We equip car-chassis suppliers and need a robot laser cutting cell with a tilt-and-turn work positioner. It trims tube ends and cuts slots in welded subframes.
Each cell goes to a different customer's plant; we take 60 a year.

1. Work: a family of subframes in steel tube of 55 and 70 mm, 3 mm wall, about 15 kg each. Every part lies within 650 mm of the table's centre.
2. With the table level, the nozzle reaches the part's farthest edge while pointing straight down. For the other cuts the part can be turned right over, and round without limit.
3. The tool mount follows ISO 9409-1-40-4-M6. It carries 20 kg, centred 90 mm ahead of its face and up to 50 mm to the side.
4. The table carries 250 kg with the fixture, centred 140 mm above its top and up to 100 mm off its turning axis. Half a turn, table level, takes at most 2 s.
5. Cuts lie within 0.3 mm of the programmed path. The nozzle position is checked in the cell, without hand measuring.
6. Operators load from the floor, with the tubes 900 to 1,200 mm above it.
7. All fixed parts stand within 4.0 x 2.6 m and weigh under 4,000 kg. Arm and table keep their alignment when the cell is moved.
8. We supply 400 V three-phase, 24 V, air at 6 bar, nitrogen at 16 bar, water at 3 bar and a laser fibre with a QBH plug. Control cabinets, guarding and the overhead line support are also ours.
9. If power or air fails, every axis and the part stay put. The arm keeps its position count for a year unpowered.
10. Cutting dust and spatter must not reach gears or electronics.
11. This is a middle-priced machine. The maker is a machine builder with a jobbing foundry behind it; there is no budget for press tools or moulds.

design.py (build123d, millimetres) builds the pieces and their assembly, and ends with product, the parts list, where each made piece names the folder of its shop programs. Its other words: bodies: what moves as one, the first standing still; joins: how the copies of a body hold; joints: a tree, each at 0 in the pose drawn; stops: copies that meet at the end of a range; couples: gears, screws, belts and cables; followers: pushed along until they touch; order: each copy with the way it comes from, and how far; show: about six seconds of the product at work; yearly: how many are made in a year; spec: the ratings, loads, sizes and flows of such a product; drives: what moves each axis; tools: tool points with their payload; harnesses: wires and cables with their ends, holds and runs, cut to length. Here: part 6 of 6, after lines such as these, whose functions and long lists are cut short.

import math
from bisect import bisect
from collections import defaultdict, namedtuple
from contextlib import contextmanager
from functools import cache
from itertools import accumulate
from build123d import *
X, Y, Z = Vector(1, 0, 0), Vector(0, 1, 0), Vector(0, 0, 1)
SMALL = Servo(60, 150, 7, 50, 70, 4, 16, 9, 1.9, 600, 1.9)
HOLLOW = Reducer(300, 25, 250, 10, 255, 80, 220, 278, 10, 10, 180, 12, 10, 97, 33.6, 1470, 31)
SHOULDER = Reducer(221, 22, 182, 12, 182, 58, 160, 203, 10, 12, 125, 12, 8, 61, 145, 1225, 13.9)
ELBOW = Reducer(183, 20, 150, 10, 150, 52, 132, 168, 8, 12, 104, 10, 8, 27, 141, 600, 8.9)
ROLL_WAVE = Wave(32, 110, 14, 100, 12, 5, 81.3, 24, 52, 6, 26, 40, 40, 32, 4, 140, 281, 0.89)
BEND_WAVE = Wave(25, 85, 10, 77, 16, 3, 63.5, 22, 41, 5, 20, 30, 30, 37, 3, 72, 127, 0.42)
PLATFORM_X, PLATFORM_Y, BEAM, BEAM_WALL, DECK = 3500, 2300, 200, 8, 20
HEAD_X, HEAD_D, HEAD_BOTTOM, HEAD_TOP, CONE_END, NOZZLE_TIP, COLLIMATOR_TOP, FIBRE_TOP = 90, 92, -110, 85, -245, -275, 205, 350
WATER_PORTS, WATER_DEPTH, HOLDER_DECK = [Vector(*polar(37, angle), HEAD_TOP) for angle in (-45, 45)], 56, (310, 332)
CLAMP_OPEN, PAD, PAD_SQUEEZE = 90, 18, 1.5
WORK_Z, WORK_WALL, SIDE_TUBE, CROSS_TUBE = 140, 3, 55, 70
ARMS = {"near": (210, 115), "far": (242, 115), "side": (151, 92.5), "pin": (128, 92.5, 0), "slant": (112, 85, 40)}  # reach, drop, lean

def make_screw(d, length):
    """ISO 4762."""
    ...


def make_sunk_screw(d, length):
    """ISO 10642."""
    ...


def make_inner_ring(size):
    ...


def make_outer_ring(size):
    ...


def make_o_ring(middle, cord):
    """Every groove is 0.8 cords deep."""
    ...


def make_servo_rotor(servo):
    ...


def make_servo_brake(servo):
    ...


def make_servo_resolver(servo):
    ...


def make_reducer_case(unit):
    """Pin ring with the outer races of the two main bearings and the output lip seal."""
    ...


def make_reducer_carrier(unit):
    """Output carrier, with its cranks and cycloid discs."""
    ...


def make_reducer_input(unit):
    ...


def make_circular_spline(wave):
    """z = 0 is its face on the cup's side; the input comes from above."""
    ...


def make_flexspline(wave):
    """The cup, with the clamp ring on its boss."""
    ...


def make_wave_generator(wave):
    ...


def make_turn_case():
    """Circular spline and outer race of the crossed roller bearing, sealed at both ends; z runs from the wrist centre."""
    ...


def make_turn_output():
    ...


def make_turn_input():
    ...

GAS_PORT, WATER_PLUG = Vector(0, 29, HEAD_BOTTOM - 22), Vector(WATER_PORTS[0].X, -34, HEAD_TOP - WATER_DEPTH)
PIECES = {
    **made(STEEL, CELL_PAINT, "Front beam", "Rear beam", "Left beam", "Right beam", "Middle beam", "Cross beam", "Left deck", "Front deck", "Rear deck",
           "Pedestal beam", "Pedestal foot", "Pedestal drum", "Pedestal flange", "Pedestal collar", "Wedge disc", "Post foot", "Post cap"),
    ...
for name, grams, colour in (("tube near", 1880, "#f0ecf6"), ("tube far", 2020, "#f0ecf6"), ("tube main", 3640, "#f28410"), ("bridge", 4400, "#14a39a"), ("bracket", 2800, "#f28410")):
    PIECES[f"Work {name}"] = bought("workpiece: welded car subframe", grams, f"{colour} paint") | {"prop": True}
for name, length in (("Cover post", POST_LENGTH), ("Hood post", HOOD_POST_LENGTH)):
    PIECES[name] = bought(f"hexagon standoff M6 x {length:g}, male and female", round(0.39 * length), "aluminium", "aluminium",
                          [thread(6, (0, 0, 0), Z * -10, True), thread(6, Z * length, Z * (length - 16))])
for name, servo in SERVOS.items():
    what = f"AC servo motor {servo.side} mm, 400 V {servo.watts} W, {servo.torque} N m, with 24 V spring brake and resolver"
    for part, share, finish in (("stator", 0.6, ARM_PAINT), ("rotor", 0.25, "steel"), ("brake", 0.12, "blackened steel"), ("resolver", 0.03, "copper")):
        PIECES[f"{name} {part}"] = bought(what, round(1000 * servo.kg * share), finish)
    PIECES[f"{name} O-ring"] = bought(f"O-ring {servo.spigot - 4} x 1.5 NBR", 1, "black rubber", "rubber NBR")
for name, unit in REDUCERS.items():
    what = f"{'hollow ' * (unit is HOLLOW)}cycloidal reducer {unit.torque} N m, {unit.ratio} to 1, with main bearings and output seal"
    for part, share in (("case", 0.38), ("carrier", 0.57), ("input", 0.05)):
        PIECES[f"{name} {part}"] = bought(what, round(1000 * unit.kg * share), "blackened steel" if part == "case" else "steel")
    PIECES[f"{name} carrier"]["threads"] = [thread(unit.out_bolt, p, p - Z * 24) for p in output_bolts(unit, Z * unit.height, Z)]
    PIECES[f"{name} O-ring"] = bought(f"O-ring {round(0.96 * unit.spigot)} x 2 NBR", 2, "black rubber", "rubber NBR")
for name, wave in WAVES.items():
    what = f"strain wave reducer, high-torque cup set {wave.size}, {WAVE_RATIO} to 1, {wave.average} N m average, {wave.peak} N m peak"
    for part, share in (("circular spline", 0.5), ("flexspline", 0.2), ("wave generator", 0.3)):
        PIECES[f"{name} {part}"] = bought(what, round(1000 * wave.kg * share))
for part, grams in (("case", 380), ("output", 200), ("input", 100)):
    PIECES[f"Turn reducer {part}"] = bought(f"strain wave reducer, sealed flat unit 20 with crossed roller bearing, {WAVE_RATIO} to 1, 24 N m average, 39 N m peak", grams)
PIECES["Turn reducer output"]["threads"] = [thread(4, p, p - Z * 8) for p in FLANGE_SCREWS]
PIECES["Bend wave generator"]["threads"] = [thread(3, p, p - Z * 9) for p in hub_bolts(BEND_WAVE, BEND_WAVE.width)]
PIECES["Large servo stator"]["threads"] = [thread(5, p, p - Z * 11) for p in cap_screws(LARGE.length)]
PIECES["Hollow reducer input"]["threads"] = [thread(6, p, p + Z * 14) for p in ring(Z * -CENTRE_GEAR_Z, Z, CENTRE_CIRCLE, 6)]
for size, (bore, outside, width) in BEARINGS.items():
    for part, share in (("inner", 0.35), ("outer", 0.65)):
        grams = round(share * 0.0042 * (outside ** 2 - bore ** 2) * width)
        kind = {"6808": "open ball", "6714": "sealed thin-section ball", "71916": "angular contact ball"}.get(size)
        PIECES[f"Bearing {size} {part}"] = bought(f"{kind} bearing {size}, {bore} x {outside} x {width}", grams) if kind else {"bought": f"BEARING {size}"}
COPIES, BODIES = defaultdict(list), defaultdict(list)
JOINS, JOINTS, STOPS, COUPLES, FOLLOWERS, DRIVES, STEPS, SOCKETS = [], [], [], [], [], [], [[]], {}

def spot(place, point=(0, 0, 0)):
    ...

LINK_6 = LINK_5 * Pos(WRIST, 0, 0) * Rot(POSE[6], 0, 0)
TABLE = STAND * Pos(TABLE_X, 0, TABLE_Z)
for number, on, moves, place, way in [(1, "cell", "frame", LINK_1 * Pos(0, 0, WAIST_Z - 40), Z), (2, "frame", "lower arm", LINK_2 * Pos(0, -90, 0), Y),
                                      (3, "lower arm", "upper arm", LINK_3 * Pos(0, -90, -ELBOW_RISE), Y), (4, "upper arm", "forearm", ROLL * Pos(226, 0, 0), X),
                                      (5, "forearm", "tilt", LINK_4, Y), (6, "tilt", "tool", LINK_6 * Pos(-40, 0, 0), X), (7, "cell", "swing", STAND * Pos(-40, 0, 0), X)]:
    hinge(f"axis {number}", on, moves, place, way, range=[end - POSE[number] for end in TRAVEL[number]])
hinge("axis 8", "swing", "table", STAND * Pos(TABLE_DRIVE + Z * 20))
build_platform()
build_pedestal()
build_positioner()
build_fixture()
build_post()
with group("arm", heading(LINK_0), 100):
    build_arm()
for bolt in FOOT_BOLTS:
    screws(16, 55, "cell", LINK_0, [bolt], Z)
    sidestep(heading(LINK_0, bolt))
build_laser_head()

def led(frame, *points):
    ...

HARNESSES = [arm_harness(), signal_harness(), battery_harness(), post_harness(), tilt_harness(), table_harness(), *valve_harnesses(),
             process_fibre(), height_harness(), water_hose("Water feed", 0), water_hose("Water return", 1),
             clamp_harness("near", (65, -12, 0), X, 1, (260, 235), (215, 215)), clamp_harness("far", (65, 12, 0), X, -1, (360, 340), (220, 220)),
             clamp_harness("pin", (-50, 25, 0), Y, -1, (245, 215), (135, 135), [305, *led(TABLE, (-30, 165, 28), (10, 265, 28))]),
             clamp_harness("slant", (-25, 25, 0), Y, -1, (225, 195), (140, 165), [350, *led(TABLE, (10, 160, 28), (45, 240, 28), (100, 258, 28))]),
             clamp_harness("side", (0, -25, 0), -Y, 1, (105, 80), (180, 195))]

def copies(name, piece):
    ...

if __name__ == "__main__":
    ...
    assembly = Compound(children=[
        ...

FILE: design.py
        *copies("Small servo rotor", make_servo_rotor(SMALL)),  # Small servo rotor
        *copies("Small servo brake", make_servo_brake(SMALL)),  # Small servo brake
        *copies("Small servo resolver", make_servo_resolver(SMALL)),  # Small servo resolver
        *copies("Small servo O-ring", make_o_ring(SMALL.spigot - 1.2, 1.5)),  # Small servo O-ring
        *copies("Hollow reducer case", make_reducer_case(HOLLOW)),  # Hollow reducer case
        *copies("Hollow reducer carrier", make_reducer_carrier(HOLLOW)),  # Hollow reducer carrier
        *copies("Hollow reducer input", make_reducer_input(HOLLOW)),  # Hollow reducer input
        *copies("Hollow reducer O-ring", make_o_ring(HOLLOW.spigot - 1.6, 2)),  # Hollow reducer O-ring
        *copies("Shoulder reducer case", make_reducer_case(SHOULDER)),  # Shoulder reducer case
        *copies("Shoulder reducer carrier", make_reducer_carrier(SHOULDER)),  # Shoulder reducer carrier
        *copies("Shoulder reducer input", make_reducer_input(SHOULDER)),  # Shoulder reducer input
        *copies("Shoulder reducer O-ring", make_o_ring(SHOULDER.spigot - 1.6, 2)),  # Shoulder reducer O-ring
        *copies("Elbow reducer case", make_reducer_case(ELBOW)),  # Elbow reducer case
        *copies("Elbow reducer carrier", make_reducer_carrier(ELBOW)),  # Elbow reducer carrier
        *copies("Elbow reducer input", make_reducer_input(ELBOW)),  # Elbow reducer input
        *copies("Elbow reducer O-ring", make_o_ring(ELBOW.spigot - 1.6, 2)),  # Elbow reducer O-ring
        *copies("Roll circular spline", make_circular_spline(ROLL_WAVE)),  # Roll circular spline
        *copies("Roll flexspline", make_flexspline(ROLL_WAVE)),  # Roll flexspline
        *copies("Roll wave generator", make_wave_generator(ROLL_WAVE)),  # Roll wave generator
        *copies("Bend circular spline", make_circular_spline(BEND_WAVE)),  # Bend circular spline
        *copies("Bend flexspline", make_flexspline(BEND_WAVE)),  # Bend flexspline

        *copies("Bend wave generator", make_wave_generator(BEND_WAVE)),  # Bend wave generator
        *copies("Turn reducer case", make_turn_case()),  # Turn reducer case
        *copies("Turn reducer output", make_turn_output()),  # Turn reducer output
        *copies("Turn reducer input", make_turn_input()),  # Turn reducer input
        *copies("Bearing 6001 inner", make_inner_ring("6001")),  # Bearing 6001 inner
        *copies("Bearing 6001 outer", make_outer_ring("6001")),  # Bearing 6001 outer
        *copies("Bearing 6901 inner", make_inner_ring("6901")),  # Bearing 6901 inner
        *copies("Bearing 6901 outer", make_outer_ring("6901")),  # Bearing 6901 outer
        *copies("Bearing 6804 inner", make_inner_ring("6804")),  # Bearing 6804 inner
        *copies("Bearing 6804 outer", make_outer_ring("6804")),  # Bearing 6804 outer
        *copies("Bearing 6808 inner", make_inner_ring("6808")),  # Bearing 6808 inner
        *copies("Bearing 6808 outer", make_outer_ring("6808")),  # Bearing 6808 outer
        *copies("Bearing 6714 inner", make_inner_ring("6714")),  # Bearing 6714 inner
        *copies("Bearing 6714 outer", make_outer_ring("6714")),  # Bearing 6714 outer
        *copies("Bearing 71916 inner", make_inner_ring("71916")),  # Bearing 71916 inner
        *copies("Bearing 71916 outer", make_outer_ring("71916")),  # Bearing 71916 outer
        *copies("Sunk screw M8x30", make_sunk_screw(8, 30)),  # Sunk screw M8x30
        *copies("Screw M16x45", make_screw(16, 45)),  # Screw M16x45
        *copies("Sunk screw M12x40", make_sunk_screw(12, 40)),  # Sunk screw M12x40
        *copies("Screw M6x20", make_screw(6, 20)),  # Screw M6x20
        *copies("Screw M10x40", make_screw(10, 40)),  # Screw M10x40
        *copies("Screw M5x16", make_screw(5, 16)),  # Screw M5x16
        *copies("Screw M8x25", make_screw(8, 25)),  # Screw M8x25
        *copies("Screw M8x35", make_screw(8, 35)),  # Screw M8x35
        *copies("Screw M6x18", make_screw(6, 18)),  # Screw M6x18
        *copies("Screw M12x40", make_screw(12, 40)),  # Screw M12x40
        *copies("Screw M4x12", make_screw(4, 12)),  # Screw M4x12
        *copies("Screw M6x30", make_screw(6, 30)),  # Screw M6x30
        *copies("Screw M6x12", make_screw(6, 12)),  # Screw M6x12
        *copies("Screw M6x16", make_screw(6, 16)),  # Screw M6x16
        *copies("Screw M6x10", make_screw(6, 10)),  # Screw M6x10
        *copies("Sunk screw M10x30", make_sunk_screw(10, 30)),  # Sunk screw M10x30
        *copies("Sunk screw M8x35", make_sunk_screw(8, 35)),  # Sunk screw M8x35
        *copies("Screw M5x60", make_screw(5, 60)),  # Screw M5x60
        *copies("Screw M8x30", make_screw(8, 30)),  # Screw M8x30
        *copies("Screw M8x40", make_screw(8, 40)),  # Screw M8x40
        *copies("Screw M6x25", make_screw(6, 25)),  # Screw M6x25
        *copies("Screw M4x10", make_screw(4, 10)),  # Screw M4x10
        *copies("Screw M10x35", make_screw(10, 35)),  # Screw M10x35
        *copies("Screw M4x16", make_screw(4, 16)),  # Screw M4x16
        *copies("Screw M5x20", make_screw(5, 20)),  # Screw M5x20
        *copies("Screw M4x8", make_screw(4, 8)),  # Screw M4x8
        *copies("Screw M3x30", make_screw(3, 30)),  # Screw M3x30
        *copies("Sunk screw M3x18", make_sunk_screw(3, 18)),  # Sunk screw M3x18
        *copies("Screw M5x10", make_screw(5, 10)),  # Screw M5x10
        *copies("Screw M4x30", make_screw(4, 30)),  # Screw M4x30
        *copies("Screw M4x20", make_screw(4, 20)),  # Screw M4x20
        *copies("Sunk screw M3x8", make_sunk_screw(3, 8)),  # Sunk screw M3x8
        *copies("Screw M6x35", make_screw(6, 35)),  # Screw M6x35
        *copies("Screw M3x6", make_screw(3, 6)),  # Screw M3x6
        *copies("Sunk screw M4x12", make_sunk_screw(4, 12)),  # Sunk screw M4x12
        *copies("Screw M16x55", make_screw(16, 55)),  # Screw M16x55
        *copies("Screw M6x40", make_screw(6, 40)),  # Screw M6x40
        *copies("Screw M4x14", make_screw(4, 14)),  # Screw M4x14
    ])

# ================================================================ work cycle: axes 1 to 8 and seconds
CUT = 0.25
TRIM_NEAR_TUBE = [(22, 19.5, -20, 14, -36.5, -8.5, 0, 0, 0.7), (24, 19, -28, 6.5, -9.5, -7, 0, 0, CUT), (27, 23.5, -40, 1.5, 18.5, -6.5, 0, 0, CUT),
                  (31, 31.5, -55, -1.5, 46.5, -9.5, 0, 0, CUT), (34, 44, -74, -4, 73, -16.5, 0, 0, CUT), (33.5, 43.5, -102.5, 3, 75.5, -13.5, 0, 0, 0.4)]
SLOT_MAIN_TUBE = [(26, -32.5, 12, -3.5, -29, -0.5, -30, 180, 1.2), (32, 2, 6.5, 13.5, -52.5, -11, -30, 180, 0.4), (37, -2, 6, 7.5, -38, -30.5, -30, 180, CUT),
                  (43, -2.5, 3.5, 3, -19, -46, -30, 180, CUT), (48.5, 0.5, -2, 1.5, 4, -57.5, -30, 180, CUT), (52.5, 7, -10.5, 0, 30.5, -64, -30, 180, CUT),
                  (64, -20, -4, 7.5, 22.5, -53.5, -30, 180, 0.4)]
CYCLE = TRIM_NEAR_TUBE + SLOT_MAIN_TUBE + [(0, -8, -12, 60, 15, 45, 0, 360, 1.2), (0, 0, 0, 0, 0, 0, 0, 360, 0.5)]

product = {
    "name": "Six-axis robot laser cell with tilt-and-turn positioner",
    "yearly": 60,
    "pieces": PIECES,
    "bodies": BODIES,
    "joins": JOINS,
    "joints": JOINTS,
    "stops": STOPS,
    "couples": COUPLES,
    "followers": FOLLOWERS,
    "drives": sorted(DRIVES, key=lambda drive: drive["joint"]),
    "tools": [{"on": "Tool flange-1", "at": spot(LINK_6, X * HEAD_X), "payload_kg": 20},
              {"on": "Table top-1", "at": spot(TABLE, Z * WORK_Z), "payload_kg": 250}],
    "harnesses": HARNESSES,
    "order": STEPS[0],
    "show": [{"move": {f"axis {k}": angle for k, angle in enumerate(angles, 1)}, "seconds": seconds, "steady": seconds == CUT} for *angles, seconds in CYCLE]
    + [{"move": {f"{arm} clamp": CLAMP_OPEN for arm in ARMS}, "seconds": 0.6}],
    "spec": {"grams": 3250000, "size": [PLATFORM_X, None, None], "volts": 400,
             # The cutting gas hose comes from overhead with the fibre and is left out
             "flows": [{"of": "nitrogen", "bar": 16, "in": spot(LINK_6, GAS_PORT + Vector(HEAD_X, 14, 0)), "out": spot(LINK_6, (HEAD_X, 0, NOZZLE_TIP + 2)), "bore": 2},
                       {"of": "water", "bar": 3, **dict(zip(("in", "out"), led(LINK_6 * Pos(HEAD_X, 0, 12), *WATER_PORTS))), "bore": 3}]},
}
